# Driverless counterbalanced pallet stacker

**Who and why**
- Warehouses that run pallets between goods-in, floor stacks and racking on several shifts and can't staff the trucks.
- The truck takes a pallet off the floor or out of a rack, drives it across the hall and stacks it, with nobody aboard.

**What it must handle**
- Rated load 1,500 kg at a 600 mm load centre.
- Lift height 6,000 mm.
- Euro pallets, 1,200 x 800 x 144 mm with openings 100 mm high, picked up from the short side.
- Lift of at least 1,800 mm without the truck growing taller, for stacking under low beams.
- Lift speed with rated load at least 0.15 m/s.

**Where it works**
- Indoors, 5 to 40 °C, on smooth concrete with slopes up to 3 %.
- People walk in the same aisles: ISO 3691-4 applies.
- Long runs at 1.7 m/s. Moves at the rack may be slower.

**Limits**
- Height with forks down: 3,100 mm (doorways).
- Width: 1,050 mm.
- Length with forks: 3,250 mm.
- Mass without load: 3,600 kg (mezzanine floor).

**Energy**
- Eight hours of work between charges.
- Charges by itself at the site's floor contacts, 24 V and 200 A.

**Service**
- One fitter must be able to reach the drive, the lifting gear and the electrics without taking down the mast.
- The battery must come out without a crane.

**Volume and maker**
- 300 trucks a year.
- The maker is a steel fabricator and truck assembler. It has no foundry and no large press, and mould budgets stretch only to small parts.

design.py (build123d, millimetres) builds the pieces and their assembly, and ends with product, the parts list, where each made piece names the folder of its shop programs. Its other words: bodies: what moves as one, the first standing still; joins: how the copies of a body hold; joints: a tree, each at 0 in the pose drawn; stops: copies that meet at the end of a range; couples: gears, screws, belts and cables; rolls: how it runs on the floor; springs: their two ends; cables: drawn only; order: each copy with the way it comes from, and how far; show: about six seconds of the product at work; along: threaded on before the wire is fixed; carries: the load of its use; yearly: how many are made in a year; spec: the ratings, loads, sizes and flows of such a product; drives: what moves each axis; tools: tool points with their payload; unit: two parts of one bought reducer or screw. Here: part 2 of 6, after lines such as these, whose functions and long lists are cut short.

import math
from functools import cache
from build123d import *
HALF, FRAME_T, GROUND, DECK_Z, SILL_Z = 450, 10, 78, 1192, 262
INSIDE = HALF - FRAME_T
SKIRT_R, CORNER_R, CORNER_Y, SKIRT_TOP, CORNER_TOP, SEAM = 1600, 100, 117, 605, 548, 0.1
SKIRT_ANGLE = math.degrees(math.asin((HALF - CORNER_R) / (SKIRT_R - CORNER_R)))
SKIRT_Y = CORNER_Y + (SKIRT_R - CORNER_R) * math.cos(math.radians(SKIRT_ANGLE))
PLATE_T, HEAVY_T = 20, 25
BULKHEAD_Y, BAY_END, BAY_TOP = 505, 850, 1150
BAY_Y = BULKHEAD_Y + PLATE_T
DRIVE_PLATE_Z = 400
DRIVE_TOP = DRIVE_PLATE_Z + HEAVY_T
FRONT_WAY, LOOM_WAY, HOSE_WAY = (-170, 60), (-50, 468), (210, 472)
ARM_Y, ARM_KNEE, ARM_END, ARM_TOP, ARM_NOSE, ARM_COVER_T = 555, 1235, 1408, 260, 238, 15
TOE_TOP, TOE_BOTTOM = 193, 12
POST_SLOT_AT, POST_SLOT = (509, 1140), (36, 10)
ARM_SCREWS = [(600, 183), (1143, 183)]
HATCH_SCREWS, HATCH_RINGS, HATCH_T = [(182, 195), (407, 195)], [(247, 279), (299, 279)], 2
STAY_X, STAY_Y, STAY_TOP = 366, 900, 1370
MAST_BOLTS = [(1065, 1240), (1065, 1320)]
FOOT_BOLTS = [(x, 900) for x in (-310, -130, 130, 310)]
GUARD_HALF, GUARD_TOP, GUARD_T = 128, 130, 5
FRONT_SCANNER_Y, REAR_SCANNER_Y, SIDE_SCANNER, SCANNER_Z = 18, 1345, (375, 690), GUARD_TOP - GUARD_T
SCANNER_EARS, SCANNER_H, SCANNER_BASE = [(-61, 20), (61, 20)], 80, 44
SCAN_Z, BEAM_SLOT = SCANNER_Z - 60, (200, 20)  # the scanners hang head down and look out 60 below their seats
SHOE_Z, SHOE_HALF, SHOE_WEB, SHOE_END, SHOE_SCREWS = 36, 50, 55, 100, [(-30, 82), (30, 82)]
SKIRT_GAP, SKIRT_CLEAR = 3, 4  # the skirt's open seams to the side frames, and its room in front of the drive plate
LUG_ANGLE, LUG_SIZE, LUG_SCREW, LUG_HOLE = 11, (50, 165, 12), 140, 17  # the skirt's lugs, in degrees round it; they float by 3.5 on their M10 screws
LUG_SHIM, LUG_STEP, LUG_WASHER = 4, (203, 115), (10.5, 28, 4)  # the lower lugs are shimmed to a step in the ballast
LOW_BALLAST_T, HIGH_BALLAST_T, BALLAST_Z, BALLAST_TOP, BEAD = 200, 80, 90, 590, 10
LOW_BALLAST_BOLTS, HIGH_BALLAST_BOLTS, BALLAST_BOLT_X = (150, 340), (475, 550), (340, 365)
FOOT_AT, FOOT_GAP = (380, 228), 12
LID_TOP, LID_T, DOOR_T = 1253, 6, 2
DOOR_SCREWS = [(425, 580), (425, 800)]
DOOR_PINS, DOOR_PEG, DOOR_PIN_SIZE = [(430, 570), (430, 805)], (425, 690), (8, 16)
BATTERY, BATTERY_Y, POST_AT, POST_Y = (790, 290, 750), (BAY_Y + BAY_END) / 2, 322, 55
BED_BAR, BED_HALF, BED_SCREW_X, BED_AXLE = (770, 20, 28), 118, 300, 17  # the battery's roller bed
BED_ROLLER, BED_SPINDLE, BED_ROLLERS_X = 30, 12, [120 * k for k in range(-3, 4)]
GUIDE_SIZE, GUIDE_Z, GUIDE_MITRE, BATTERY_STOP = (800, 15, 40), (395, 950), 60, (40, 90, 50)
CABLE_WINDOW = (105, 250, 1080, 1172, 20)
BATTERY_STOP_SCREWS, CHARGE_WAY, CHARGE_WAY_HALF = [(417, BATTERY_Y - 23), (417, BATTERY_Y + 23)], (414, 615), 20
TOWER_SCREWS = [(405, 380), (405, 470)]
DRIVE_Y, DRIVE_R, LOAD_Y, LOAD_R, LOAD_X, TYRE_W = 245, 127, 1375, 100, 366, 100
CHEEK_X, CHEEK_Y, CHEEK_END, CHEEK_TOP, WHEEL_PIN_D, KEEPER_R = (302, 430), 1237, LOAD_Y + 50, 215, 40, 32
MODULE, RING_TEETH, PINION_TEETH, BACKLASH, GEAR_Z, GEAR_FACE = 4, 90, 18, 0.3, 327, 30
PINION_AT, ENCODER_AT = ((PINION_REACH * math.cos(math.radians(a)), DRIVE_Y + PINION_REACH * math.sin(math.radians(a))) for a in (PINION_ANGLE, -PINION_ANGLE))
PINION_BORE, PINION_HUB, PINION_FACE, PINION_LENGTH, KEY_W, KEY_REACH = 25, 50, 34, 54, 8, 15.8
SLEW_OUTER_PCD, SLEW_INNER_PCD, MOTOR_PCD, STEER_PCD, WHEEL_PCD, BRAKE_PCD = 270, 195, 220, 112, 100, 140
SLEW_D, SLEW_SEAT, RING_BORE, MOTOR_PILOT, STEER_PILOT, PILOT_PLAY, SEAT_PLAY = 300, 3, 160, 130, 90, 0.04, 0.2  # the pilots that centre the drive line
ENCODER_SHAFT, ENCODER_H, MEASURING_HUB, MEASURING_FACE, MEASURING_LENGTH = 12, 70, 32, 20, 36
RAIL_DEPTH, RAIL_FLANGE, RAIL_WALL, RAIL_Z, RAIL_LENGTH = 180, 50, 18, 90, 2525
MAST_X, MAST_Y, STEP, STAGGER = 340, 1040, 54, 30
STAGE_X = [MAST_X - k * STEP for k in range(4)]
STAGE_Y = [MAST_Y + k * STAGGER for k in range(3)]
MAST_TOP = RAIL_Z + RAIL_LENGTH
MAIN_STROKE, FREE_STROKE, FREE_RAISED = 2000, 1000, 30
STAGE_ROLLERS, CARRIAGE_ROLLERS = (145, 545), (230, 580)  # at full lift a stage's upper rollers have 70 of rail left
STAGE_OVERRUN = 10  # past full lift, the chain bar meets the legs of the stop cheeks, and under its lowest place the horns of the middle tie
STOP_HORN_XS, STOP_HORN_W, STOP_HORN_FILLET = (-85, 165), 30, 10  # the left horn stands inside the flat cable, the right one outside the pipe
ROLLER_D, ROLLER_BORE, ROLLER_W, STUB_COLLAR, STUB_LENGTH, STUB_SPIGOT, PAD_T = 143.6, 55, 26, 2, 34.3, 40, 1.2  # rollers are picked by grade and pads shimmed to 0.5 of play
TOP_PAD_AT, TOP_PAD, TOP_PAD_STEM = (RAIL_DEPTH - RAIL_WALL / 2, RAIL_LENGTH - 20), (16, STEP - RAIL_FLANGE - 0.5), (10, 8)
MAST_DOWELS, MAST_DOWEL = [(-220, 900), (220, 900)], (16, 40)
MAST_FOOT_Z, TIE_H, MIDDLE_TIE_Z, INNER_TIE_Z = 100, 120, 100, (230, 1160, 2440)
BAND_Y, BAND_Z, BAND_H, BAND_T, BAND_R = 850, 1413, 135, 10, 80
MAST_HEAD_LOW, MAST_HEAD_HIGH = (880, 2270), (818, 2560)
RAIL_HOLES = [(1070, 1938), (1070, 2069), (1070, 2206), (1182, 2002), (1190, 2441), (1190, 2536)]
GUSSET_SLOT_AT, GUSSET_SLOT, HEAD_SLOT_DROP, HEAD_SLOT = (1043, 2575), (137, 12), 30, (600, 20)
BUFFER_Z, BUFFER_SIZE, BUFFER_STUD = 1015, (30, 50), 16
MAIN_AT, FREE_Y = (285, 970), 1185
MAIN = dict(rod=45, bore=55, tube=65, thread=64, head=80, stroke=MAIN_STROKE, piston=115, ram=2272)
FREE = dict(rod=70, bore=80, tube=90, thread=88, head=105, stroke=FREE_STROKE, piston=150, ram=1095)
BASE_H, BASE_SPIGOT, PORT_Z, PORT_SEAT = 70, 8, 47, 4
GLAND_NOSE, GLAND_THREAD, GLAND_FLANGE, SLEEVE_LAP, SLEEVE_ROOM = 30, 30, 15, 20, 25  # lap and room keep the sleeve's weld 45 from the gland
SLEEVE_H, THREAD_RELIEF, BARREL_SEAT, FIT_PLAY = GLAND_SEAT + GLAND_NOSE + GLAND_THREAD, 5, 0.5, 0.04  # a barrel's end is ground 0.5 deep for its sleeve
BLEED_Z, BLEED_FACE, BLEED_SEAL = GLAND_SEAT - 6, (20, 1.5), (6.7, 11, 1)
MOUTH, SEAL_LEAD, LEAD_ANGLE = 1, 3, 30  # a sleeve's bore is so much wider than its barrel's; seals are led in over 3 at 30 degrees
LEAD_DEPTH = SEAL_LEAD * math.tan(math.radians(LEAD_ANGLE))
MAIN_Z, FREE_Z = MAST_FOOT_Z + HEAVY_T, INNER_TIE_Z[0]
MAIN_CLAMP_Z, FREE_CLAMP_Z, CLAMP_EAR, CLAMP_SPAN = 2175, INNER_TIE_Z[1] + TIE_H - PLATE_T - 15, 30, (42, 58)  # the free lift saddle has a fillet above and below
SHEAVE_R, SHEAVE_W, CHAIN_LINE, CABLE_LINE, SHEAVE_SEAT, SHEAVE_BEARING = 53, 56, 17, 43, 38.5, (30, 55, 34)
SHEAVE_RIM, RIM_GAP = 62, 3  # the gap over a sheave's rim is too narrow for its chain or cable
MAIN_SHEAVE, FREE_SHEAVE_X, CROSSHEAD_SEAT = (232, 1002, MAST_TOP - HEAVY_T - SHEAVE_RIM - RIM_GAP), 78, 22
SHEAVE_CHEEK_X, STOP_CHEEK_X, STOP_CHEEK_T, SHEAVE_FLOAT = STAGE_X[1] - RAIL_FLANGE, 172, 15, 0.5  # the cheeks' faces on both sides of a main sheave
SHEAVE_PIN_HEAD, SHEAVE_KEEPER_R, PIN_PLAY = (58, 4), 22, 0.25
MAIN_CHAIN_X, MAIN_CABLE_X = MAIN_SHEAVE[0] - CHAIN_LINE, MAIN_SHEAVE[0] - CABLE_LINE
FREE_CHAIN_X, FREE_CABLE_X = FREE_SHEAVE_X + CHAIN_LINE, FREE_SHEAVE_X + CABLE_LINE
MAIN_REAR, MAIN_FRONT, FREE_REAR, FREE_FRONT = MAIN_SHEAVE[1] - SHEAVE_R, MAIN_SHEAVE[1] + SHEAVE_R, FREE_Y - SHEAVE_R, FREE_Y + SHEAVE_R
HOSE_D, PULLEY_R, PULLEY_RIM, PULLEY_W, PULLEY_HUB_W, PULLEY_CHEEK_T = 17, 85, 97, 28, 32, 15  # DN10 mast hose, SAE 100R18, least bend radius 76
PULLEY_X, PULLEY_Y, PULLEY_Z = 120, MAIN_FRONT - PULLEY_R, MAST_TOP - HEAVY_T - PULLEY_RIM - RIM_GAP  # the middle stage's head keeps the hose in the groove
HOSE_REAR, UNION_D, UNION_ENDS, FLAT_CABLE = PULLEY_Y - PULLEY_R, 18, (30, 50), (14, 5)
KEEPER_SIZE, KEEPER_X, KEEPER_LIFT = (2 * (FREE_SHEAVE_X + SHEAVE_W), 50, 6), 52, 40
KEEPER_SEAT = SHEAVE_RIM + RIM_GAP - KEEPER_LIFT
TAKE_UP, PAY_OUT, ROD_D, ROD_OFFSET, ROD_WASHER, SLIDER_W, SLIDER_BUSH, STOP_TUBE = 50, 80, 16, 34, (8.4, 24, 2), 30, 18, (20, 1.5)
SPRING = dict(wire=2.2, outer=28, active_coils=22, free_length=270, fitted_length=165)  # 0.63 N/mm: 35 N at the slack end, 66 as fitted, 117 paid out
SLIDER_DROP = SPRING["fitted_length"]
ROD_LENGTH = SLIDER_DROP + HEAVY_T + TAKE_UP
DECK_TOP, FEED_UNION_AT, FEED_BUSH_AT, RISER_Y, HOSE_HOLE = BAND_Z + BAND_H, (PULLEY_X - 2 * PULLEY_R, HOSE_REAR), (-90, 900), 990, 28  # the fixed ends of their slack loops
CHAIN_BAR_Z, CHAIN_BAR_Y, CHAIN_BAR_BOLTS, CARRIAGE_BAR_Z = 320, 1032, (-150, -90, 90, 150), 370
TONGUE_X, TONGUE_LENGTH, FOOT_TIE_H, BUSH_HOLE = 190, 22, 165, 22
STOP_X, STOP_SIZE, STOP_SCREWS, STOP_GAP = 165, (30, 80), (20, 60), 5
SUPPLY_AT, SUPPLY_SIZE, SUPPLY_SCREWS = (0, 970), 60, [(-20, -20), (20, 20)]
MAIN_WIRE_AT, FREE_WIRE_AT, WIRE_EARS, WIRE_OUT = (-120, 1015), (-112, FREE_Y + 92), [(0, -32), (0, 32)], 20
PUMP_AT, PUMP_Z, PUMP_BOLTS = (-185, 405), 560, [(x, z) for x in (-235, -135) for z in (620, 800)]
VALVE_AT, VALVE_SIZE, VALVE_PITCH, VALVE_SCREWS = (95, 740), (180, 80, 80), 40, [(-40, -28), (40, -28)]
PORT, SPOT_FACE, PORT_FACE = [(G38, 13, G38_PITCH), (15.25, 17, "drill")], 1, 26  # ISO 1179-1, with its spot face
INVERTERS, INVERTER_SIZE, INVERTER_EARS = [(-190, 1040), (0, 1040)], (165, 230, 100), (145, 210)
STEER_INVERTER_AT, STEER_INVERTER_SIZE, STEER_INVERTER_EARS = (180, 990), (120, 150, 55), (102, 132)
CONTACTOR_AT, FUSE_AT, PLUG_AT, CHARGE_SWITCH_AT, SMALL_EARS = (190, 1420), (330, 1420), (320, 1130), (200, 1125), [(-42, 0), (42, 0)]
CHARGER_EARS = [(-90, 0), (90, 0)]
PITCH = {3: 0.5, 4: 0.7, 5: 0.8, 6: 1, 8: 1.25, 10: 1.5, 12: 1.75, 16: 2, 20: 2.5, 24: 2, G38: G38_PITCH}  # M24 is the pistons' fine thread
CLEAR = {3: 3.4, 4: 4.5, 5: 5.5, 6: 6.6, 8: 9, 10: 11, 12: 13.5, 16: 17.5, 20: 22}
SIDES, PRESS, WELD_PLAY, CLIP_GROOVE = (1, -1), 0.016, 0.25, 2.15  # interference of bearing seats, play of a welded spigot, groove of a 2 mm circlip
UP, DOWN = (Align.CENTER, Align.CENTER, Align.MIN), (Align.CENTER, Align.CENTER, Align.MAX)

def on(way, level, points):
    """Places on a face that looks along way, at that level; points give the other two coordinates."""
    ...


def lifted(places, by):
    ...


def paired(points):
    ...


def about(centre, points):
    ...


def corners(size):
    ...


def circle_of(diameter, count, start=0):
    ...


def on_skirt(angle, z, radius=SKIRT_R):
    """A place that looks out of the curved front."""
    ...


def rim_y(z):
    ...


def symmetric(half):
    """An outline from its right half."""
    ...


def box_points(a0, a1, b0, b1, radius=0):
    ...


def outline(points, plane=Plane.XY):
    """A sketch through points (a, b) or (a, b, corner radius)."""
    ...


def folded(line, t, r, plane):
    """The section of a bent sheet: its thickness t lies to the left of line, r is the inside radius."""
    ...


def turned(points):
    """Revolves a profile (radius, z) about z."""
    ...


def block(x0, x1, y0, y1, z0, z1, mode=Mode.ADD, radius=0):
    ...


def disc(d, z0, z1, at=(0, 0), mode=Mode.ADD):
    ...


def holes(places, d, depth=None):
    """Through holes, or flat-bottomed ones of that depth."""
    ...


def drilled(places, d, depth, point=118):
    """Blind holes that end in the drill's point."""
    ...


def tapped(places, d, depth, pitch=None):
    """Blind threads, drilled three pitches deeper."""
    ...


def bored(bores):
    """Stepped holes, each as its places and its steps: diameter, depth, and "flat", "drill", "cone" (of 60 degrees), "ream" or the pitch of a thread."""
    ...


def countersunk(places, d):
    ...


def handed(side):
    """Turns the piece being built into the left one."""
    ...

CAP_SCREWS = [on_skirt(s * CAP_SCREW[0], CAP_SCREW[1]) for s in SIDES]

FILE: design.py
# ---------------------------------------------------------------- side covers
def make_side_door(side=1):
    x, top, low = HALF + DOOR_T, LID_TOP + DOOR_T, SILL_Z + 5
    edge = [(522, low), (1051, low), (1026, 795, 3000), (974, top - 18, 25), (880, top - 5), (880, top), (522, top)]
    with BuildPart() as door:
        extrude(folded([(417, SILL_Z), (x, SILL_Z), (x, top), (405, top)], DOOR_T, 2, Plane.XZ), -1100)
        tabs = [box_points(y - 25, y + 25, SILL_Z, low + 1) for _, y in DOOR_PINS]
        extrude(outline(edge, Plane.YZ) + [outline(tab, Plane.YZ) for tab in tabs], x, mode=Mode.INTERSECT)
        holes(on("+z", top, DOOR_SCREWS), CLEAR[6], DOOR_T)
        holes(on("-z", SILL_Z, DOOR_PINS) + on("+z", top, [DOOR_PEG]), DOOR_PIN_SIZE[0], DOOR_T)
        handed(side)
    return door.part


def make_side_hatch():
    with BuildPart() as hatch:
        extrude(outline(box_points(166, 496, GROUND + 2, 368, 6), Plane.YZ), HATCH_T / 2, both=True)
        holes(on("+x", 0, HATCH_RINGS), 34)
        holes(on("+x", 0, HATCH_SCREWS), CLEAR[6])
    return hatch.part


def make_arm_cover(side=1):
    edge = [(ARM_Y, GROUND + 3, 4), (ARM_KNEE - 32, GROUND + 3), (ARM_KNEE - 3, 110), (ARM_KNEE - 3, TOE_TOP + 3), (ARM_END, TOE_TOP + 3), (ARM_END, ARM_NOSE, 10), (ARM_KNEE, ARM_TOP, 200), (ARM_Y, ARM_TOP, 4)]
    with BuildPart() as cover:
        extrude(outline(edge, Plane.YZ), ARM_COVER_T)
        countersunk(on("+x", ARM_COVER_T, ARM_SCREWS), 10)
        handed(side)
    return cover.part


def make_toe_guard():
    with BuildPart() as guard:
        extrude(outline([(ARM_KNEE, TOE_TOP), (ARM_KNEE, 105), (ARM_KNEE - 25, GROUND), (ARM_KNEE + 3, TOE_BOTTOM, 6), (ARM_END, TOE_BOTTOM + 6, 8), (ARM_END, TOE_TOP)], Plane.YZ), ARM_COVER_T / 2, both=True)
    return guard.part


# ---------------------------------------------------------------- chassis
def make_side_frame(side=1):
    """Front post, sill, rear post and wheel arm in one plate, its front end rolled to the skirt's corner."""
    edge = [(CORNER_Y, GROUND), (ARM_END, GROUND), (ARM_END, ARM_NOSE, 10), (ARM_KNEE, ARM_TOP, 200), (1146, ARM_TOP, 10), (1112, 791, 3000), (1069, DECK_Z, 6), (rim_y(DECK_Z) + 1.5, DECK_Z), (rim_y(CORNER_TOP) + 1.5, CORNER_TOP), (CORNER_Y, CORNER_TOP)]
    with BuildPart() as frame:
        extrude(outline(edge, Plane.YZ.offset(INSIDE)), FRAME_T)
        revolve(outline(box_points(INSIDE, HALF, GROUND, CORNER_TOP), Plane.XZ.offset(-CORNER_Y)), Axis((HALF - CORNER_R, CORNER_Y, 0), (0, 0, -1)), 90 - SKIRT_ANGLE)
        extrude(outline(box_points(BAY_Y + 4, BAY_END - 3, SILL_Z, BAY_TOP, 3), Plane.YZ), HALF, mode=Mode.SUBTRACT)
        with BuildSketch(Plane.YZ):
            with Locations(POST_SLOT_AT):
                SlotOverall(*POST_SLOT, rotation=90)
        extrude(amount=HALF, mode=Mode.SUBTRACT)
        countersunk(on("+x", HALF, HATCH_RINGS), 12)
        holes(on("+x", HALF, HATCH_SCREWS), 6)
        holes(on("+x", HALF, ARM_SCREWS), 10)
        handed(side)
    return frame.part


SKIRT_HALF, SKIRT_NOTCH = SKIRT_ANGLE - math.degrees(SKIRT_GAP / SKIRT_R), math.degrees((GUARD_HALF + 1) / SKIRT_R)


def make_skirt():
    with BuildPart() as skirt:
        for angle, top, mode in ((SKIRT_HALF, SKIRT_TOP, Mode.ADD), (SKIRT_NOTCH, GUARD_TOP, Mode.SUBTRACT)):
            start = Plane(Pos(0, SKIRT_Y) * Rot(0, 0, -90 - angle) * Rot(90, 0, 0))
            revolve(outline(box_points(SKIRT_R - FRAME_T, SKIRT_R, GROUND, top), start), Axis((0, SKIRT_Y, 0), (0, 0, 1)), 2 * angle, mode=mode)
        holes([p * Pos(0, 0, 1) for p in CAP_SCREWS], 6, FRAME_T + 2)
    return skirt.part


SKIRT_LUGS = [on_skirt(s * LUG_ANGLE, z, SKIRT_R - FRAME_T) * Rot(-90, 0, 0) * Rot(0, turn, 0) for z, turn in ((DRIVE_TOP, 0), (LUG_STEP[1] - LUG_SHIM, 180)) for s in SIDES]
LUG_SEATS = [p * Pos(0, LUG_SCREW) for p in SKIRT_LUGS]
LUG_SHIMS, LUG_WASHERS = lifted(LUG_SEATS[2:], -LUG_SHIM), lifted(LUG_SEATS, LUG_SIZE[2])


def make_skirt_lug():
    """Two lie on the drive plate and two under the ballast. With the skirt off, the wheel's bolts and the steering gears can be reached."""
    w, length, t = LUG_SIZE
    with BuildPart() as lug:
        extrude(outline(symmetric([(w / 2, 2 * SEAM), (w / 2, length, 8)])), t)
        holes(on("+z", t, [(0, LUG_SCREW)]), LUG_HOLE)
    return lug.part


def make_scanner_guard():
    with BuildPart() as guard:
        extrude(folded([(60, GUARD_TOP), (-46, GUARD_TOP), (-38, 42)], GUARD_T, 6, Plane.YZ), GUARD_HALF, both=True)
        lean = Plane((0, -46, GUARD_TOP), x_dir=(1, 0, 0), z_dir=(0, 42 - GUARD_TOP, -8))
        for s in SIDES:
            extrude(outline([(s * GUARD_HALF, -35), (s * GUARD_HALF, -95), (s * (GUARD_HALF - 22), -95)], lean), -GUARD_T - 1, mode=Mode.SUBTRACT)
        beam, (w, h) = SCAN_Z - GUARD_TOP, BEAM_SLOT
        extrude(outline(box_points(-w / 2, w / 2, beam - h / 2, beam + h / 2, 5), lean), -GUARD_T - 1, mode=Mode.SUBTRACT)  # slot for the scanner's beam
        holes(on("+z", 0, about((0, FRONT_SCANNER_Y), SCANNER_EARS)), 5)
    return guard.part


DRIVE_BORES = [  # milled in one set-up: the slewing bearing's seat, and the pilot holes of both motors and the angle encoder
    (on("-z", 0, [(0, DRIVE_Y)]), [(SLEW_D, SLEW_SEAT, "flat"), (MOTOR_PILOT, HEAVY_T, "flat")]), (on("-z", 0, [PINION_AT, ENCODER_AT]), [(STEER_PILOT, HEAVY_T, "flat")])]
STEER_SCREWS = [p for at in (PINION_AT, ENCODER_AT) for p in about(at, circle_of(STEER_PCD, 4))]


def make_drive_plate():
    inner, corner = SKIRT_R - FRAME_T - SKIRT_CLEAR, CORNER_R - FRAME_T
    seam = on_skirt(SKIRT_ANGLE, 0, inner).position
    with BuildPart() as plate:
        with BuildSketch():
            with BuildLine():
                ThreePointArc((-seam.X, seam.Y), (0, SKIRT_Y - inner), (seam.X, seam.Y))
                RadiusArc((seam.X, seam.Y), (INSIDE, CORNER_Y + 1), -corner - 0.5)
                Polyline((INSIDE, CORNER_Y + 1), (INSIDE, BULKHEAD_Y), (-INSIDE, BULKHEAD_Y), (-INSIDE, CORNER_Y + 1))
                RadiusArc((-INSIDE, CORNER_Y + 1), (-seam.X, seam.Y), -corner - 0.5)
            make_face()
        extrude(amount=HEAVY_T)
        bored(DRIVE_BORES)
        holes(on("+z", 0, [FRONT_WAY]), 46)
        for x, y in (LOOM_WAY, HOSE_WAY):
            block(x - 23, x + 23, y - 23, BULKHEAD_Y + 30, 0, HEAVY_T, Mode.SUBTRACT, 20)
        holes(on("+z", 0, about((0, DRIVE_Y), circle_of(SLEW_OUTER_PCD, 8, 22.5))), CLEAR[10])
        holes(on("+z", 0, about((0, DRIVE_Y), circle_of(MOTOR_PCD, 4, 45))) + LUG_SEATS[:2], 10)
        holes(on("+z", 0, STEER_SCREWS), 8)
    return plate.part


BALLAST_BOLTS = paired([(x, z) for x, heights in zip(BALLAST_BOLT_X, (LOW_BALLAST_BOLTS, HIGH_BALLAST_BOLTS)) for z in heights])
INVERTER_SCREWS = [p for at in INVERTERS for p in about(at, corners(INVERTER_EARS))] + about(STEER_INVERTER_AT, corners(STEER_INVERTER_EARS))


def make_bulkhead():
    with BuildPart() as wall:
        extrude(outline(box_points(-INSIDE, INSIDE, GROUND, DECK_Z), Plane.XZ), -PLATE_T)
        extrude(outline(box_points(-150, 150, 120, 220, 30), Plane.XZ), -PLATE_T, mode=Mode.SUBTRACT)
        extrude(outline(box_points(*CABLE_WINDOW), Plane.XZ), -PLATE_T, mode=Mode.SUBTRACT)
        holes(on("-y", 0, BALLAST_BOLTS), CLEAR[20])
        holes(on("-y", 0, PUMP_BOLTS), CLEAR[10])
        holes(on("-y", 0, INVERTER_SCREWS + about(PLUG_AT, SMALL_EARS)), 6)
        holes(on("-y", 0, about(VALVE_AT, VALVE_SCREWS)), 8)
    return wall.part


BED_SCREWS = [(x, BATTERY_Y + s * (BED_HALF + BED_BAR[1] / 2)) for s in SIDES for x in (-BED_SCREW_X, BED_SCREW_X)]


def make_battery_floor():
    with BuildPart() as floor:
        block(-INSIDE, INSIDE, BAY_Y, BAY_END + FRAME_T, 0, PLATE_T)
        holes(on("+z", 0, paired(BATTERY_STOP_SCREWS)), 10)
        holes(on("+z", 0, paired(DOOR_PINS)), DOOR_PIN_SIZE[0] + 1)
        holes(on("+z", 0, BED_SCREWS), CLEAR[8])
        block(CHARGE_WAY[0] - 16, INSIDE + 20, CHARGE_WAY[1] - CHARGE_WAY_HALF, CHARGE_WAY[1] + CHARGE_WAY_HALF, 0, PLATE_T, Mode.SUBTRACT, 12)
        holes(on("+z", 0, about((200, BATTERY_Y), [(b, a) for a, b in CHARGER_EARS])), 8)
    return floor.part


def make_rear_wall():
    with BuildPart() as wall:
        extrude(outline(box_points(-INSIDE, INSIDE, SILL_Z, DECK_Z), Plane.XZ), -FRAME_T)
        extrude(outline(box_points(-300, 300, 420, 1060, 60), Plane.XZ), -FRAME_T, mode=Mode.SUBTRACT)
        holes(on("-y", 0, about(CHARGE_SWITCH_AT, SMALL_EARS)), 6)
    return wall.part


def make_battery_lid():
    with BuildPart() as lid:
        extrude(folded([(BAY_END + 7, DECK_Z), (BAY_END + 7, LID_TOP), (BAY_Y - LID_T, LID_TOP), (BAY_Y - LID_T, DECK_Z)], LID_T, 8, Plane.YZ), HALF - 5, both=True)
        holes(on("+z", LID_TOP, paired(DOOR_SCREWS)), 6)
        holes(on("+z", LID_TOP, paired([DOOR_PEG])), DOOR_PIN_SIZE[0] + 1)
    return lid.part


def make_mast_stay():
    front, rear = CHEEK_Y - ARM_COVER_T, BAY_END + FRAME_T
    edge = [(rear, MAST_FOOT_Z), (MAST_Y, MAST_FOOT_Z), (MAST_Y, GROUND), (front, GROUND), (front, ARM_NOSE - 3), (1125, 330, 60), (1125, STAY_TOP, 20), (STAY_Y + 18, STAY_TOP, 15), (STAY_Y, 1250), (STAY_Y, DECK_Z), (rear, DECK_Z - 40)]
    with BuildPart() as stay:
        extrude(outline(edge, Plane.YZ), PLATE_T / 2, both=True)
        for low in (330, 740):
            extrude(outline(box_points(935, 1050, low, low + 340, 45), Plane.YZ), PLATE_T, both=True, mode=Mode.SUBTRACT)
        holes(on("+x", 0, MAST_BOLTS), CLEAR[20])
    return stay.part


def make_mast_bed():
    with BuildPart() as bed:
        block(-INSIDE, INSIDE, BAY_END + FRAME_T, MAST_Y - 2, 0, PLATE_T)
        holes(on("+z", 0, FOOT_BOLTS), CLEAR[20])
        holes(on("+z", 0, paired([MAIN_AT])), 30)
        holes(on("+z", 0, MAST_DOWELS), MAST_DOWEL[0] - 0.03)
    return bed.part


def make_wheel_cheek():
    with BuildPart() as cheek:
        extrude(outline([(CHEEK_Y, GROUND), (LOAD_Y - 40, 40, 20), (CHEEK_END, 40, 25), (CHEEK_END, CHEEK_TOP), (CHEEK_Y, CHEEK_TOP)], Plane.YZ), PLATE_T / 2, both=True)
        holes(on("+x", 0, [(LOAD_Y, LOAD_R)]), WHEEL_PIN_D + PIN_PLAY)
        holes(on("+x", 0, [(LOAD_Y, LOAD_R + KEEPER_R)]), 8)
    return cheek.part


def make_wheel_wall():
    with BuildPart() as wall:
        extrude(outline(box_points(-74, 74, GROUND, CHEEK_TOP), Plane.XZ), ARM_COVER_T)
    return wall.part


def make_wheel_roof():
    with BuildPart() as roof:
        block(-74, 74, CHEEK_Y - ARM_COVER_T, CHEEK_END, 0, PLATE_T)
    return roof.part


def make_scanner_shelf():
    with BuildPart() as shelf:
        reach = INSIDE - SIDE_SCANNER[0]
        block(-80, 80, -reach, SHOE_END, 0, FRAME_T)
        holes(on("+z", 0, SCANNER_EARS), 5)
        holes(on("+z", 0, SHOE_SCREWS), 8)
    return shelf.part


def make_rear_shelf():
    """Carries the rear scanner between the wheel arms; its narrow ends leave room for the wheel pins and the lowered carriage."""
    x = CHEEK_X[0] - PLATE_T / 2
    with BuildPart() as shelf:
        extrude(outline(symmetric([(x, -45), (x, -15), (80, -15), (80, 45)])), FRAME_T)
        holes(on("+z", 0, [(a, -b) for a, b in SCANNER_EARS]), 5)
    return shelf.part


def make_scanner_shoe():
    """A skid under a side scanner; its web stands in the scanner's blind sector."""
    floor = SHOE_Z + GUARD_T - SCANNER_Z
    with BuildPart() as shoe:
        extrude(folded([(SHOE_END, 0), (SHOE_WEB, 0), (SHOE_WEB, floor), (-SHOE_HALF, floor)], GUARD_T, 6, Plane.YZ), SHOE_HALF, both=True)
        holes(on("+z", 0, SHOE_SCREWS), CLEAR[8])
    return shoe.part


def make_tower_lug():
    with BuildPart() as lug:
        block(-35, 35, 345, BULKHEAD_Y, 0, PLATE_T)
        holes(on("+z", 0, [(0, y) for _, y in TOWER_SCREWS]), 12)
    return lug.part


def make_low_ballast(side=1):
    front, top = CORNER_Y + 8, DRIVE_PLATE_Z - BEAD
    edge = [(front, LUG_STEP[1], 5), (*LUG_STEP, 10), (LUG_STEP[0], BALLAST_Z, 5), (BULKHEAD_Y, BALLAST_Z, 15), (BULKHEAD_Y, top, 15), (front, top, 15)]
    with BuildPart() as weight:
        extrude(outline(edge, Plane.YZ.offset(INSIDE)), -LOW_BALLAST_T)
        tapped(on("+y", BULKHEAD_Y, [(BALLAST_BOLT_X[0], z) for z in LOW_BALLAST_BOLTS]), 20, 35)
        tapped(on("+x", INSIDE, HATCH_RINGS), 12, 25)
        tapped(on("-z", BALLAST_Z, [FOOT_AT]), 20, 45)
        tapped(LUG_SHIMS[:1], 10, 24)
        handed(side)
    return weight.part


def make_high_ballast():
    edge = [(125, DRIVE_TOP, 15), (BULKHEAD_Y - 18, DRIVE_TOP), (BULKHEAD_Y, DRIVE_TOP + 18), (BULKHEAD_Y, BALLAST_TOP, 15), (160, BALLAST_TOP, 15)]
    with BuildPart() as weight:
        extrude(outline(edge, Plane.YZ), HIGH_BALLAST_T / 2, both=True)
        tapped(on("+y", BULKHEAD_Y, [(0, z) for z in HIGH_BALLAST_BOLTS]), 20, 35)
        tapped(on("+z", BALLAST_TOP, [(0, 320)]), 16, 30)  # for a lifting eye
    return weight.part


def make_battery_stop():
    with BuildPart() as stop:
        Box(*BATTERY_STOP, align=UP)
        holes(on("+z", 0, [(0, y - BATTERY_Y) for _, y in BATTERY_STOP_SCREWS]), CLEAR[10])
    return stop.part


def make_roller_bar():
    """One side of the bed on which the battery rolls out."""
    with BuildPart() as bar:
        Box(*BED_BAR, align=(Align.CENTER, Align.MIN, Align.MIN))
        holes(on("-y", 0, [(x, BED_AXLE) for x in BED_ROLLERS_X]), CLEAR[8])
        holes(on("-z", 0, paired([(BED_SCREW_X, BED_BAR[1] / 2)])), 8)
    return bar.part


def make_battery_guide():
    length, t, high = GUIDE_SIZE
    with BuildPart() as guide:
        extrude(outline(symmetric([(length / 2, 0), (length / 2 - t * math.tan(math.radians(GUIDE_MITRE)), t)])), high / 2, both=True)
    return guide.part


# ---------------------------------------------------------------- wheels and steering
WHEEL_PIN_LENGTH = CHEEK_X[1] - CHEEK_X[0] + PLATE_T - 2
WHEEL_PIN_HEAD, WHEEL_BEARING, SPACER_W, BEARING_SHOULDER = (84, 8), (WHEEL_PIN_D, 80, 18), 5.4, 30


def make_headed_pin(d, length, head, keeper_r, screw):
    """A keeper screw through its head holds it in its cheeks and keeps it from turning."""
    r, rim, high = d / 2 - 0.01, head[0] / 2, head[1]
    with BuildPart() as pin:
        turned([(0, -high), (rim - 1, -high), (rim, 1 - high), (rim, 0), (r, 0), (r, length - 2), (r - 1, length), (0, length)])
        holes(on("+z", 0, [(0, keeper_r)]), CLEAR[screw])
    return pin.part


def make_wheel_pin():
    return make_headed_pin(WHEEL_PIN_D, WHEEL_PIN_LENGTH, WHEEL_PIN_HEAD, KEEPER_R, 8)


def make_wheel_spacer(width=SPACER_W, pin=WHEEL_PIN_D):
    with BuildPart() as ring:
        disc(pin + 10, 0, width)
        disc(pin + 0.3, 0, width, mode=Mode.SUBTRACT)
    return ring.part


def make_distance_tube():
    return make_wheel_spacer(2 * BEARING_SHOULDER)


def gear_teeth(teeth, root_radius):
    """Involute teeth at 20 degrees, one of them on +x."""
    pitch = MODULE * teeth / 2
    base, root, tip = pitch * math.cos(math.radians(20)), pitch - 1.25 * MODULE, pitch + MODULE
    involute = lambda r: math.tan(a := math.acos(min(base / r, 1))) - a
    half = lambda r: (math.pi * MODULE / 2 - BACKLASH / 2) / (2 * pitch) + involute(pitch) - involute(r)
    spot = lambda r, a: (r * math.cos(a), r * math.sin(a))
    start, step = max(base, root), 2 * math.pi / teeth
    radii = [start + (tip - start) * f for f in (0, 0.1, 0.3, 0.6, 1)]
    with BuildSketch() as sketch:
        with BuildLine():
            for k in range(teeth):
                for s in SIDES:
                    Spline(*[spot(r, k * step + s * half(r)) for r in radii])
                    if root < start:
                        Line(spot(root, k * step + s * half(start)), spot(start, k * step + s * half(start)))
                ThreePointArc(*[spot(tip, k * step + s * half(tip)) for s in (-1, 0, 1)])
                ThreePointArc(spot(root, k * step + half(start)), spot(root, (k + 0.5) * step), spot(root, (k + 1) * step - half(start)))
        make_face()
        fillet([v for v in sketch.vertices() if math.hypot(v.X, v.Y) < root + 0.01], root_radius)
    return sketch.sketch


def make_ring_gear():
    with BuildPart() as gear:
        extrude(gear_teeth(RING_TEETH, 1.6), GEAR_FACE)
        holes(on("+z", 0, [(0, 0)]), RING_BORE)
        holes(on("+z", 0, circle_of(SLEW_INNER_PCD, 6, 30)), CLEAR[10])
    return gear.part


def make_steering_pinion():
    with BuildPart() as gear:
        extrude(gear_teeth(PINION_TEETH, 2.1), PINION_FACE)
        disc(PINION_HUB, PINION_FACE, PINION_LENGTH)
        holes(on("+z", 0, [(0, 0)]), PINION_BORE)
        block(0, KEY_REACH, -KEY_W / 2, KEY_W / 2, 0, PINION_LENGTH, Mode.SUBTRACT)  # DIN 6885 keyway
        holes(on("-x", -PINION_HUB / 2, [(0, PINION_LENGTH - 10)]), 8, PINION_HUB / 2)
    return gear.part


def make_measuring_pinion():
    with BuildPart() as gear:
        extrude(gear_teeth(PINION_TEETH, 2.1), MEASURING_FACE)
        disc(MEASURING_HUB, MEASURING_FACE, MEASURING_LENGTH)
        holes(on("+z", 0, [(0, 0)]), ENCODER_SHAFT)
        holes(on("+x", 0, [(0, (MEASURING_FACE + MEASURING_LENGTH) / 2)]), 4)  # for a spring pin through the shaft
    return gear.part


# ---------------------------------------------------------------- mast stages
ROLLER_Y = [y + RAIL_DEPTH / 2 for y in STAGE_Y]
TENSIONERS = [  # under their plates, in line with the hose, the main cable and the free lift cable; x points to the rod
    Pos(PULLEY_X, HOSE_REAR, DECK_TOP - HEAVY_T), Pos(-MAIN_CABLE_X, MAIN_REAR, DECK_TOP - HEAVY_T) * Rot(0, 0, -90), Pos(-FREE_CABLE_X, FREE_REAR, FREE_CLAMP_Z) * Rot(0, 0, 90)]
RODS = [p * Pos(ROD_OFFSET, 0) for p in TENSIONERS]
LINES_AT, RODS_AT = ([(p.position.X, p.position.Y) for p in places] for places in (TENSIONERS, RODS))

def make_rail(side=1, outer=False):
    """A rolled channel, open toward the middle; the origin lies on its back, at the rear lower corner."""
    with BuildPart() as rail:
        block(-RAIL_FLANGE, 0, 0, RAIL_DEPTH, 0, RAIL_LENGTH)
        block(-RAIL_FLANGE, -RAIL_WALL, RAIL_WALL, RAIL_DEPTH - RAIL_WALL, 0, RAIL_LENGTH, Mode.SUBTRACT)
        if outer:
            holes(on("+x", 0, about((-MAST_Y, -RAIL_Z), RAIL_HOLES)), 12)
            tapped(on("+y", RAIL_DEPTH, [(-RAIL_WALL / 2, BUFFER_Z - RAIL_Z)]), 8, BUFFER_STUD + 3)
        else:
            holes(on("+x", 0, [(RAIL_DEPTH / 2 - STAGGER, z - RAIL_Z) for z in STAGE_ROLLERS]), STUB_SPIGOT)
        drilled(on("-x", -RAIL_FLANGE, [TOP_PAD_AT]), TOP_PAD_STEM[0], TOP_PAD_STEM[1] + 2)
        handed(side)
    return rail.part


def make_mast_foot():
    with BuildPart() as foot:
        block(-MAST_X, MAST_X, BAY_END + 15, MAST_Y, 0, HEAVY_T)
        holes(on("+z", 0, FOOT_BOLTS), 20)
        holes(on("+z", 0, MAST_DOWELS), MAST_DOWEL[0] + 0.5)
        holes(on("+z", 0, paired([MAIN_AT])), CLEAR[12])
        holes(on("+z", 0, about(SUPPLY_AT, SUPPLY_SCREWS)), 6)
        holes(on("+z", 0, about(MAIN_WIRE_AT, [(b, a) for a, b in WIRE_EARS])), 5)
    return foot.part


def make_mast_band():
    with BuildPart() as band:
        extrude(folded([(-MAST_X, MAST_Y), (-MAST_X, BAND_Y), (MAST_X, BAND_Y), (MAST_X, MAST_Y)], BAND_T, BAND_R, Plane.XY), BAND_H)
    return band.part


def make_anchor_plate():
    """A deck in the band, which leads the pull of the main chains into the band's legs and the rails."""
    x = MAST_X - BAND_T
    with BuildPart() as plate:
        extrude(outline(symmetric([(x, BAND_Y + BAND_T, BAND_R + 0.5), (x, MAST_Y), (STAGE_X[1] - 10, MAST_Y), (STAGE_X[2], 1024, 20), (180, 1024, 20), (135, 975, 30)])), HEAVY_T)
        holes(on("+z", 0, paired([MAIN_AT])), MAIN["tube"] + 9)
        holes(on("+z", 0, paired([(MAIN_CHAIN_X, MAIN_REAR)])), CLEAR[16])
        holes(on("+z", 0, [LINES_AT[1], FEED_BUSH_AT]), BUSH_HOLE)
        holes(on("+z", 0, LINES_AT[:1]), HOSE_HOLE)
        holes(on("+z", 0, [FEED_UNION_AT]), UNION_D + 0.5)
        holes(on("+z", 0, RODS_AT[:2]), CLEAR[8])
    return plate.part


def make_mast_gusset():
    with BuildPart() as gusset:
        extrude(outline([(810, 2575, 6), (950, 2605, 60), (1180, 2605, 8), (1180, 2410, 10), (1095, 2375, 25), (1052, 2205, 15), (893, 2205, 30)], Plane.YZ), FRAME_T / 2, both=True)
        with BuildSketch(Plane.YZ):
            with Locations(GUSSET_SLOT_AT):
                SlotOverall(*GUSSET_SLOT)
        extrude(amount=FRAME_T, both=True, mode=Mode.SUBTRACT)
    return gusset.part


MAST_HEAD = Plane((0, *MAST_HEAD_LOW), x_dir=(1, 0, 0), z_dir=(0, MAST_HEAD_LOW[1] - MAST_HEAD_HIGH[1], MAST_HEAD_HIGH[0] - MAST_HEAD_LOW[0])).location


def make_mast_head():
    high = round(math.dist(MAST_HEAD_LOW, MAST_HEAD_HIGH))
    with BuildPart() as plate:
        block(-MAST_X, MAST_X, 0, high, -FRAME_T, 0)
        with BuildSketch():
            with Locations((0, high - HEAD_SLOT_DROP)):
                SlotOverall(*HEAD_SLOT)
        extrude(amount=-FRAME_T, mode=Mode.SUBTRACT)
        block(PULLEY_X - 25, PULLEY_X + 25, -30, 110, -FRAME_T, 0, Mode.SUBTRACT, 20)  # for the hose
    return plate.part


def make_mast_pad():
    with BuildPart() as pad:
        extrude(outline(box_points(MAST_Y - 15, 1115, 1195, 1365, 8), Plane.YZ), HEAVY_T / 2, both=True)
        holes(on("+x", 0, MAST_BOLTS), 20)
    return pad.part


def make_main_saddle():
    """Its inner corner is cut back to the rail's flange, 24 clear of the chain bar's way; the left one lies upside down."""
    span, rail, flange = CLAMP_SPAN[0], MAST_Y - MAIN_AT[1], MAST_X - RAIL_FLANGE - MAIN_AT[0]
    with BuildPart() as saddle:
        extrude(outline([(-span - 9, 1), (span + 9, 1), (span + 9, rail), (flange, rail), (-span - 9, rail / 2, 8)]), PLATE_T)
        holes(on("+z", 0, [(0, 0)]), MAIN["tube"])
        tapped(on("-y", 1, paired([(span, PLATE_T / 2)])), 8, 20)
    return saddle.part


def make_clamp_cap(size, span):
    r = size["tube"] / 2
    with BuildPart() as cap:
        extrude(outline(symmetric([(span + 9, -1), (span + 9, -CLAMP_EAR), (span - 9, -CLAMP_EAR), (r / 2, -r - 14, 10)])), PLATE_T)
        holes(on("+z", 0, [(0, 0)]), 2 * r)
        holes(on("-y", 0, paired([(span, PLATE_T / 2)])), CLEAR[8])
    return cap.part


def make_tie(stage):
    """The middle stage's tie has two horns, which carry the inner stage by its chain bar when the main chains are worn long or taken off."""
    with BuildPart() as tie:
        extrude(outline(box_points(-STAGE_X[stage], STAGE_X[stage], 0, TIE_H, 5), Plane.XZ), HEAVY_T)
        if stage == 1:
            for x in STOP_HORN_XS:
                extrude(outline(box_points(x - STOP_HORN_W / 2, x + STOP_HORN_W / 2, TIE_H / 2, CHAIN_BAR_Z - STAGE_OVERRUN - MIDDLE_TIE_Z, 3), Plane.XZ), HEAVY_T)
                fillet(tie.edges(Select.NEW).filter_by(Axis.Y), STOP_HORN_FILLET)
        if stage == 2:
            holes(on("-y", 0, paired([(STOP_X, z) for z in STOP_SCREWS])), 10)
    return tie.part


def make_inner_foot_tie():
    """The chain bar's tongues bear on the tops of its two notches."""
    x, low = STAGE_X[2], CHAIN_BAR_Z - FREE_Z
    with BuildPart() as tie:
        extrude(outline(symmetric([(x, 0, 5), (x, low - 1.5), (TONGUE_X - 3, low - 1.5, 1.5), (TONGUE_X - 3, low + HEAVY_T, 1.5), (x, low + HEAVY_T), (x, FOOT_TIE_H, 5)]), Plane.XZ), HEAVY_T)
        holes(on("-y", 0, [(0, PORT_Z)]), 44)
        holes(on("-y", 0, [(-FREE_CABLE_X, PORT_Z)]), 25)
        holes(on("-y", 0, [(a, low + HEAVY_T / 2) for a in CHAIN_BAR_BOLTS]), 12)
    return tie.part


def make_carriage_stop():
    """Keeps a carriage whose chains hang slack from leaving the top of the rails."""
    with BuildPart() as stop:
        extrude(outline(box_points(-STOP_SIZE[0] / 2, STOP_SIZE[0] / 2, 0, STOP_SIZE[1], 3), Plane.XZ), -HEAVY_T)
        holes(on("-y", 0, [(0, z) for z in STOP_SCREWS]), CLEAR[10])
    return stop.part


def make_middle_head():
    edge = symmetric([(325, 885, 40), (325, MAST_Y - 5, 5), (STAGE_X[1], MAST_Y - 5), (STAGE_X[1], STAGE_Y[1])])
    with BuildPart() as head:
        extrude(outline(edge), HEAVY_T)
        holes(on("+z", 0, paired([MAIN_AT])), 16)  # the rams find their own line before their screws are tightened
        tapped(on("-z", 0, about(MAIN_WIRE_AT, [(0, -WIRE_OUT)])), 4, 10)  # for the draw wire's end
    return head.part


CHEEK_REAR, STOP_LEG = (935, 2490, 30), (CHAIN_BAR_Y + 4, STAGE_Y[1] - 4)


def make_sheave_cheek():
    top, (y, z) = MAST_TOP - HEAVY_T, MAIN_SHEAVE[1:]
    with BuildPart() as cheek:
        extrude(outline([(STAGE_Y[1], 2405), (STAGE_Y[1], top), (CHEEK_REAR[0], top), CHEEK_REAR], Plane.YZ), PLATE_T / 2, both=True)
        holes(on("+x", 0, [(y, z)]), SHEAVE_BEARING[0] + PIN_PLAY)
        holes(on("+x", 0, [(y, z + SHEAVE_KEEPER_R)]), 6)
    return cheek.part


def make_stop_cheek():
    """Carries the inner end of a main sheave's pin; its leg stops the inner stage by its chain bar, however the chains are set."""
    top, foot, (rear, front) = MAST_TOP - HEAVY_T, CHAIN_BAR_Z + HEAVY_T + MAIN_STROKE + STAGE_OVERRUN, STOP_LEG
    with BuildPart() as cheek:
        extrude(outline([(front, foot, 2), (front, top), (CHEEK_REAR[0], top), CHEEK_REAR, (rear, 2425, 30), (rear, foot, 2)], Plane.YZ), STOP_CHEEK_T / 2, both=True)
        holes(on("+x", 0, [MAIN_SHEAVE[1:]]), SHEAVE_BEARING[0] + PIN_PLAY)
    return cheek.part


PULLEY_SEAT = PULLEY_X - PULLEY_HUB_W / 2


def make_pulley_cheek():
    top = MAST_TOP - HEAVY_T - PULLEY_Z
    with BuildPart() as cheek:
        extrude(outline(symmetric([(45, top), (25, -25, 20)]), Plane.YZ), -PULLEY_CHEEK_T)
        holes(on("+x", 0, [(0, 0)]), CLEAR[12])
    return cheek.part


def make_cylinder_seat():
    with BuildPart() as seat:
        extrude(outline(symmetric([(145, STAGE_Y[2] - HEAVY_T), (145, FREE_Y + 135, 10)])), HEAVY_T)
        holes(on("+z", 0, [(0, FREE_Y)]), CLEAR[12])
        holes(on("+z", 0, about(FREE_WIRE_AT, WIRE_EARS)), 5)
    return seat.part


def make_seat_gusset():
    with BuildPart() as gusset:
        extrude(outline([(STAGE_Y[2], 0), (FREE_Y + 30, 0), (FREE_Y + 30, 15), (STAGE_Y[2] + 15, 80), (STAGE_Y[2], 80)], Plane.YZ), ARM_COVER_T / 2, both=True)
    return gusset.part


def make_free_saddle():
    span = CLAMP_SPAN[1]
    with BuildPart() as saddle:
        extrude(outline(symmetric([(145, STAGE_Y[2]), (145, FREE_Y - 1, 10)])), PLATE_T)
        holes(on("+z", 0, [(0, FREE_Y)]), FREE["tube"])
        holes(on("+z", 0, paired([(FREE_CHAIN_X, FREE_REAR)])), CLEAR[16])
        holes(on("+z", 0, LINES_AT[2:]), BUSH_HOLE)
        holes(on("+z", 0, RODS_AT[2:]), CLEAR[8])
        tapped(on("+y", FREE_Y - 1, paired([(span, PLATE_T / 2)])), 8, 20)
    return saddle.part


def make_chain_bar():
    """Goes on after the inner stage is in its rails; its tongues lift the stage, and its screws only keep it from tipping."""
    seat = STAGE_Y[2] - HEAVY_T
    with BuildPart() as bar:
        extrude(outline(symmetric([(STAGE_X[2], CHAIN_BAR_Y, 4), (STAGE_X[2], seat + TONGUE_LENGTH, 3), (TONGUE_X, seat + TONGUE_LENGTH, 3), (TONGUE_X, seat, 1.5)])), HEAVY_T)
        holes(on("+z", 0, paired([(MAIN_CHAIN_X, MAIN_FRONT)])), CLEAR[16])
        holes(on("+z", 0, [(-MAIN_CABLE_X, MAIN_FRONT)]), BUSH_HOLE)
        holes(on("+z", 0, [(PULLEY_X, MAIN_FRONT)]), UNION_D + 0.5)
        holes(on("-y", CHAIN_BAR_Y, [(x, HEAVY_T / 2) for x in CHAIN_BAR_BOLTS]), CLEAR[12])
    return bar.part


# ---------------------------------------------------------------- tensioners
def make_guide_rod():
    with BuildPart() as rod:
        disc(ROD_D, -ROD_LENGTH, 0)
        tapped(on("+z", 0, [(0, 0)]) + on("-z", -ROD_LENGTH, [(0, 0)]), 8, 24)
    return rod.part


def make_slider(hole):
    """Runs on its rod in a wrapped bush, and holds the hose's union or a cable's clamp bush."""
    with BuildPart() as slider:
        block(-SLIDER_W / 2, ROD_OFFSET + SLIDER_W / 2, -SLIDER_W / 2, SLIDER_W / 2, -HEAVY_T, 0)
        holes(on("+z", 0, [(0, 0)]), hole)
        holes(on("+z", 0, [(ROD_OFFSET, 0)]), SLIDER_BUSH)
    return slider.part


def make_stop_tube():
    """Stands on the slider, and meets the plate before the spring is solid."""
    return make_ring(STOP_TUBE[0] - 2 * STOP_TUBE[1], STOP_TUBE[0], SLIDER_DROP - PAY_OUT)


def make_tensioner_spring():
    return make_ring(SPRING["outer"] - 2 * SPRING["wire"], SPRING["outer"], SLIDER_DROP)


# ---------------------------------------------------------------- rollers and sheaves
ROLLER_END, PAD_D, PAD_SEAT, PAD_SHIM = STUB_COLLAR + ROLLER_W, 40, 8, 0.5


def make_roller_stub():
    spigot, r = STUB_SPIGOT / 2 - WELD_PLAY, (ROLLER_BORE + PRESS) / 2
    with BuildPart() as stub:
        turned([(0, -11), (spigot - 1, -11), (spigot, -10), (spigot, 0), (34, 0), (34, STUB_COLLAR), (r, STUB_COLLAR), (r, STUB_LENGTH - 0.6), (r - 0.6, STUB_LENGTH), (0, STUB_LENGTH)])
        with Locations((0, 0, ROLLER_END)):  # DIN 471 groove
            Cylinder(r + 1, CLIP_GROOVE, align=UP, mode=Mode.SUBTRACT)
            Cylinder(26, CLIP_GROOVE, align=UP)
        holes(on("+z", STUB_LENGTH, [(0, 0)]), PAD_D, PAD_SEAT + PAD_SHIM)
    return stub.part


def make_side_pad():
    """A wear plug in the stub's end, set on its shim in retaining compound."""
    r = PAD_D / 2 - 0.05
    with BuildPart() as pad:
        turned([(0, -PAD_SEAT), (r - 1, -PAD_SEAT), (r, 1 - PAD_SEAT), (r, PAD_T - 1), (r - 1, PAD_T), (0, PAD_T)])
    return pad.part


def make_top_pad():
    """A plug at the top of a rail's flange, which steadies the next stage sideways."""
    (d, t), stem, deep = TOP_PAD, TOP_PAD_STEM[0] / 2 - 0.03, TOP_PAD_STEM[1]
    with BuildPart() as pad:
        turned([(0, -deep), (stem - 0.5, -deep), (stem, 0.5 - deep), (stem, 0), (d / 2, 0), (d / 2, t - 1.5), (d / 2 - 1.5, t), (0, t)])
    return pad.part


def journal(z):
    """Profile of a sheave's journal with its DIN 471 groove, from the shoulder at z."""
    r, end = (SHEAVE_BEARING[0] + PRESS) / 2, z + SHEAVE_BEARING[2]
    return [(r, z), (r, end), (14.3, end), (14.3, end + 1.6), (r, end + 1.6), (r, end + 4.4), (r - 0.6, end + 5)]


BEARING_INSET, SHEAVE_COLLAR = SHEAVE_SEAT - SHEAVE_BEARING[2], 20
SHEAVE_PIN_LENGTH = SHEAVE_CHEEK_X + PLATE_T - STOP_CHEEK_X + STOP_CHEEK_T + 2
SHORT_SPACER, LONG_SPACER = SHEAVE_CHEEK_X - MAIN_SHEAVE[0] + BEARING_INSET - SHEAVE_FLOAT, MAIN_SHEAVE[0] - SHEAVE_SEAT - STOP_CHEEK_X - SHEAVE_FLOAT


def make_sheave_pin():
    """Lies in a cheek on each side of its sheave: 20.3 kN bend it by 150 MPa at most, with no weld or shoulder in the span."""
    return make_headed_pin(SHEAVE_BEARING[0], SHEAVE_PIN_LENGTH, SHEAVE_PIN_HEAD, SHEAVE_KEEPER_R, 6)


def make_sheave_spacer(width):
    return make_wheel_spacer(width, SHEAVE_BEARING[0])


CROSSHEAD_D = 60
CROSSHEAD_BORES = [
    (on("-y", -CROSSHEAD_D / 2, [(0, 0)]), [(FREE["rod"] + 0.4, CROSSHEAD_D / 2 - CROSSHEAD_SEAT, "flat")]),
    (on("+y", CROSSHEAD_D / 2, [(0, 0)]), [(20, 12, "flat"), (CLEAR[12], CROSSHEAD_D / 2 + CROSSHEAD_SEAT + 1, "drill")]),
    (on("+y", CROSSHEAD_D / 2, [(0, s * KEEPER_X) for s in SIDES]), [(20, CROSSHEAD_D / 2 - KEEPER_SEAT, "flat")]),
    (on("+y", KEEPER_SEAT, [(0, s * KEEPER_X) for s in SIDES]), [(8, 18, PITCH[8]), (6.75, 22, "drill")])]


def make_crosshead():
    r, shoulder = CROSSHEAD_D / 2, FREE_SHEAVE_X + BEARING_INSET
    half = [(r, FREE_SHEAVE_X - 4), (r - 1, FREE_SHEAVE_X - 3), (SHEAVE_COLLAR, FREE_SHEAVE_X - 3), (SHEAVE_COLLAR, shoulder), *journal(shoulder), (0, journal(shoulder)[-1][1])]
    with BuildPart() as head:
        turned([*half, *((a, -b) for a, b in reversed(half))])
        bored(CROSSHEAD_BORES)
    return head.part


def make_chain_keeper():
    """Lies over the free lift's sheaves, so that a slack chain can't leave them; the middle stage's head does the same for the main chains."""
    w, d, t = KEEPER_SIZE
    with BuildPart() as keeper:
        block(-w / 2, w / 2, -d / 2, d / 2, 0, t, radius=8)
        holes(on("+z", 0, paired([(KEEPER_X, 0)])), CLEAR[8])
    return keeper.part


RIM_CHAMFER, CHAIN_GROOVE, CABLE_GROOVE = 3, (45, 24), (SHEAVE_R - FLAT_CABLE[1] / 2, FLAT_CABLE[0] + 2)


def make_sheave():
    """Twin sheave: one tread for the leaf chain, and one for a flat cable at the same pitch radius."""
    seat = (SHEAVE_BEARING[1] - PRESS) / 2
    grooves = [p for line, (r, w) in ((CHAIN_LINE, CHAIN_GROOVE), (CABLE_LINE, CABLE_GROOVE)) for p in ((SHEAVE_RIM, line - w / 2), (r, line - w / 2), (r, line + w / 2), (SHEAVE_RIM, line + w / 2))]
    with BuildPart() as sheave:
        turned([
            (seat + 0.6, 0), (SHEAVE_RIM - RIM_CHAMFER, 0), (SHEAVE_RIM, RIM_CHAMFER), *grooves, (SHEAVE_RIM, SHEAVE_W - RIM_CHAMFER), (SHEAVE_RIM - RIM_CHAMFER, SHEAVE_W), (24, SHEAVE_W), (24, SHEAVE_SEAT), (seat, SHEAVE_SEAT),
            (seat, BEARING_INSET), (29, BEARING_INSET), (29, BEARING_INSET - CLIP_GROOVE), (seat, BEARING_INSET - CLIP_GROOVE), (seat, 0.6)])  # with a DIN 472 groove
    return sheave.part


# ---------------------------------------------------------------- cylinders: MAIN or FREE gives the size
def barrel_length(size):
    return BASE_SPIGOT + size["piston"] + size["stroke"] - SLEEVE_ROOM


def base_bores(size):
    r = size["tube"] / 2
    return [(on("+x", r, [(0, PORT_Z)]), [(28, PORT_SEAT, "flat")]), (on("+x", r - PORT_SEAT, [(0, PORT_Z)]), [*PORT, (9, r - PORT_SEAT - 1, "drill")])]


def make_cylinder_base(size):
    r, spigot, top = size["tube"] / 2, size["bore"] / 2 - 0.2, BASE_H + BASE_SPIGOT
    with BuildPart() as base:
        turned([(0, 0), (r - 1, 0), (r, 1), (r, BASE_H), (spigot, BASE_H), (spigot, top - 1), (spigot - 1, top), (0, top)])
        tapped(on("-z", 0, [(0, 0)]), 12, 24)
        drilled(on("+z", top, [(0, 0)]), 10, top - PORT_Z + 6)
        bored(base_bores(size))
    return base.part


def barrel_mouth(size):
    return [(size["bore"] / 2, barrel_length(size) - SEAL_LEAD), (size["bore"] / 2 + LEAD_DEPTH, barrel_length(size))]


def barrel_seat(size):
    """The diameter that is ground true to the bore for the sleeve, and where it starts."""
    return size["tube"] - 2 * BARREL_SEAT, barrel_length(size) - SLEEVE_LAP - 1


def make_barrel(size):
    """Cylinder tube, sold honed to H8."""
    r, (seat, start) = size["tube"] / 2, barrel_seat(size)
    with BuildPart() as barrel:
        turned([(size["bore"] / 2, 0), *barrel_mouth(size), (seat / 2, barrel_length(size)), (seat / 2, start), (r, start), (r, 0)])
    return barrel.part


def bleed_seat(size):
    return on("+x", size["head"] / 2 - 0.5 - BLEED_FACE[1], [(0, BLEED_Z)])[0]


def bleed_bores(size):
    wall = (size["head"] - 1 - size["bore"] - MOUTH) / 2 - BLEED_FACE[1]
    return [(lifted([bleed_seat(size)], BLEED_FACE[1]), [(*BLEED_FACE, "flat")]), ([bleed_seat(size)], [(5, wall + 5, "drill"), (6, wall + 3, PITCH[6])])]


def make_head_sleeve(size):
    """Holds both the gland's nose and its thread, which are cut in one chucking; air is bled just under the nose."""
    r, socket, thread, mouth = size["head"] / 2 - 0.5, (barrel_seat(size)[0] + FIT_PLAY) / 2, size["thread"] / 2, (size["bore"] + MOUTH) / 2
    neck = SLEEVE_H - GLAND_THREAD
    with BuildPart() as sleeve:
        turned([
            (socket + 0.5, 0), (r - 1, 0), (r, 1), (r, SLEEVE_H), (thread, SLEEVE_H), (thread, neck + THREAD_RELIEF), (thread + 0.25, neck + THREAD_RELIEF), (thread + 0.25, neck),
            (mouth + LEAD_DEPTH, neck), (mouth, neck - SEAL_LEAD), (mouth, SLEEVE_LAP), (socket, SLEEVE_LAP), (socket, 0.5)])
        bored(bleed_bores(size))
    return sleeve.part


GLAND_H = GLAND_NOSE + GLAND_THREAD + GLAND_FLANGE
O_RING_Z, O_RING_W, SEAL_Z, SEAL_W, WIPER_Z, WIPER_W = 16, 3.15, 42, 6, 67, 5
GUIDE_T, GUIDE_W, GUIDE_PLAY, METAL_PLAY, ROD_GUIDE_Z, PISTON_GUIDE_Z = 1.5, 10, 0.05, 0.4, 24, 12  # rod and piston run on guide rings; play on the radius


def make_gland(size):
    rod, nose, thread, r = size["rod"] / 2 + METAL_PLAY, (size["bore"] + MOUTH - FIT_PLAY) / 2, size["thread"] / 2, size["head"] / 2 - 0.5
    neck, lip, o_ring, guide = GLAND_NOSE + GLAND_THREAD, size["rod"] / 2 + 4, (size["bore"] + MOUTH) / 2 - 2, size["rod"] / 2 + GUIDE_PLAY + GUIDE_T
    with BuildPart() as gland:
        turned([
            (rod, 0), (nose - 1, 0), (nose, 2), (nose, O_RING_Z), (o_ring, O_RING_Z), (o_ring, O_RING_Z + O_RING_W), (nose, O_RING_Z + O_RING_W),
            (nose, GLAND_NOSE + 3), (thread - 1.5, GLAND_NOSE + 3), (thread, GLAND_NOSE + 4.5), (thread, neck - 6), (thread - 1.5, neck - 6), (thread - 1.5, neck),
            (r, neck), (r, GLAND_H - 1), (r - 1, GLAND_H), (rod + 1, GLAND_H), (rod + 1, WIPER_Z + WIPER_W), (lip, WIPER_Z + WIPER_W), (lip, WIPER_Z), (rod, WIPER_Z),
            (rod, SEAL_Z + SEAL_W), (lip, SEAL_Z + SEAL_W), (lip, SEAL_Z), (rod, SEAL_Z),
            (rod, ROD_GUIDE_Z + GUIDE_W), (guide, ROD_GUIDE_Z + GUIDE_W), (guide, ROD_GUIDE_Z), (rod, ROD_GUIDE_Z)])
        drilled(on("+z", GLAND_H, paired([(r - 6.5, 0)])), 6, 7)  # for a pin spanner
    return gland.part


PISTON_LAND, PISTON_THREAD, PISTON_STUD, PISTON_PILOT, OIL_WAY_Z = 30, 24, 44, (25, 8), 40


def make_piston(size):
    """Screws into the ram by its M24 x 2 stud, is centred by the pilot under it, and stops on the base and on the gland.

    Its long neck is the stop tube: at full stroke the two guide rings are 127 apart in a main cylinder and 162 in the free lift's."""
    r, tube, guide, high = size["bore"] / 2 - METAL_PLAY, size["bore"] / 2 - 2, size["bore"] / 2 - GUIDE_PLAY - GUIDE_T, size["piston"]
    pilot, stud, neck, top = PISTON_PILOT[0] / 2 - 0.02, PISTON_THREAD / 2, high + PISTON_PILOT[1], high + PISTON_STUD
    with BuildPart() as piston:
        turned([
            (0, 0), (r - 4, 0), (r, 4), (r, PISTON_GUIDE_Z), (guide, PISTON_GUIDE_Z), (guide, PISTON_GUIDE_Z + GUIDE_W), (r, PISTON_GUIDE_Z + GUIDE_W),
            (r, PISTON_LAND), (tube, PISTON_LAND + 2), (tube, high - 0.5), (tube - 0.5, high),
            (pilot, high), (pilot, neck - 1), (stud, neck), (stud - 1.5, neck), (stud - 1.5, neck + 6), (stud, neck + 6), (stud, top - 1.5), (stud - 1.5, top), (0, top)])
        drilled(on("-z", 0, [(0, 0)]), 10, OIL_WAY_Z + 6)  # this and the cross hole lead the oil past the guide ring
        holes(on("+x", 0, [(0, OIL_WAY_Z)]), 8)
        drilled(on("-z", 0, paired([(15, 0)])), 6, 7)  # for a pin spanner
    return piston.part


def make_guide_ring(inside):
    """Split strip of filled PTFE."""
    with BuildPart() as ring:
        add(make_ring(inside, inside + 2 * GUIDE_T, GUIDE_W - 0.3))
        block(0, inside, -1, 1, 0, GUIDE_W, Mode.SUBTRACT)
    return ring.part


def ram_tip(size):
    return [(size["rod"] / 2, size["ram"] - SEAL_LEAD), (size["rod"] / 2 - LEAD_DEPTH, size["ram"])]


def make_ram(size):
    with BuildPart() as ram:
        turned([(0, 0), (size["rod"] / 2, 0), *ram_tip(size), (0, size["ram"])])
        drilled(on("-z", 0, [(0, 0)]), PISTON_PILOT[0], PISTON_PILOT[1] + 2)
        tapped(on("-z", 0, [(0, 0)]), PISTON_THREAD, PISTON_STUD + 4)
        tapped(on("+z", size["ram"], [(0, 0)]), 12, 28)
    return ram.part
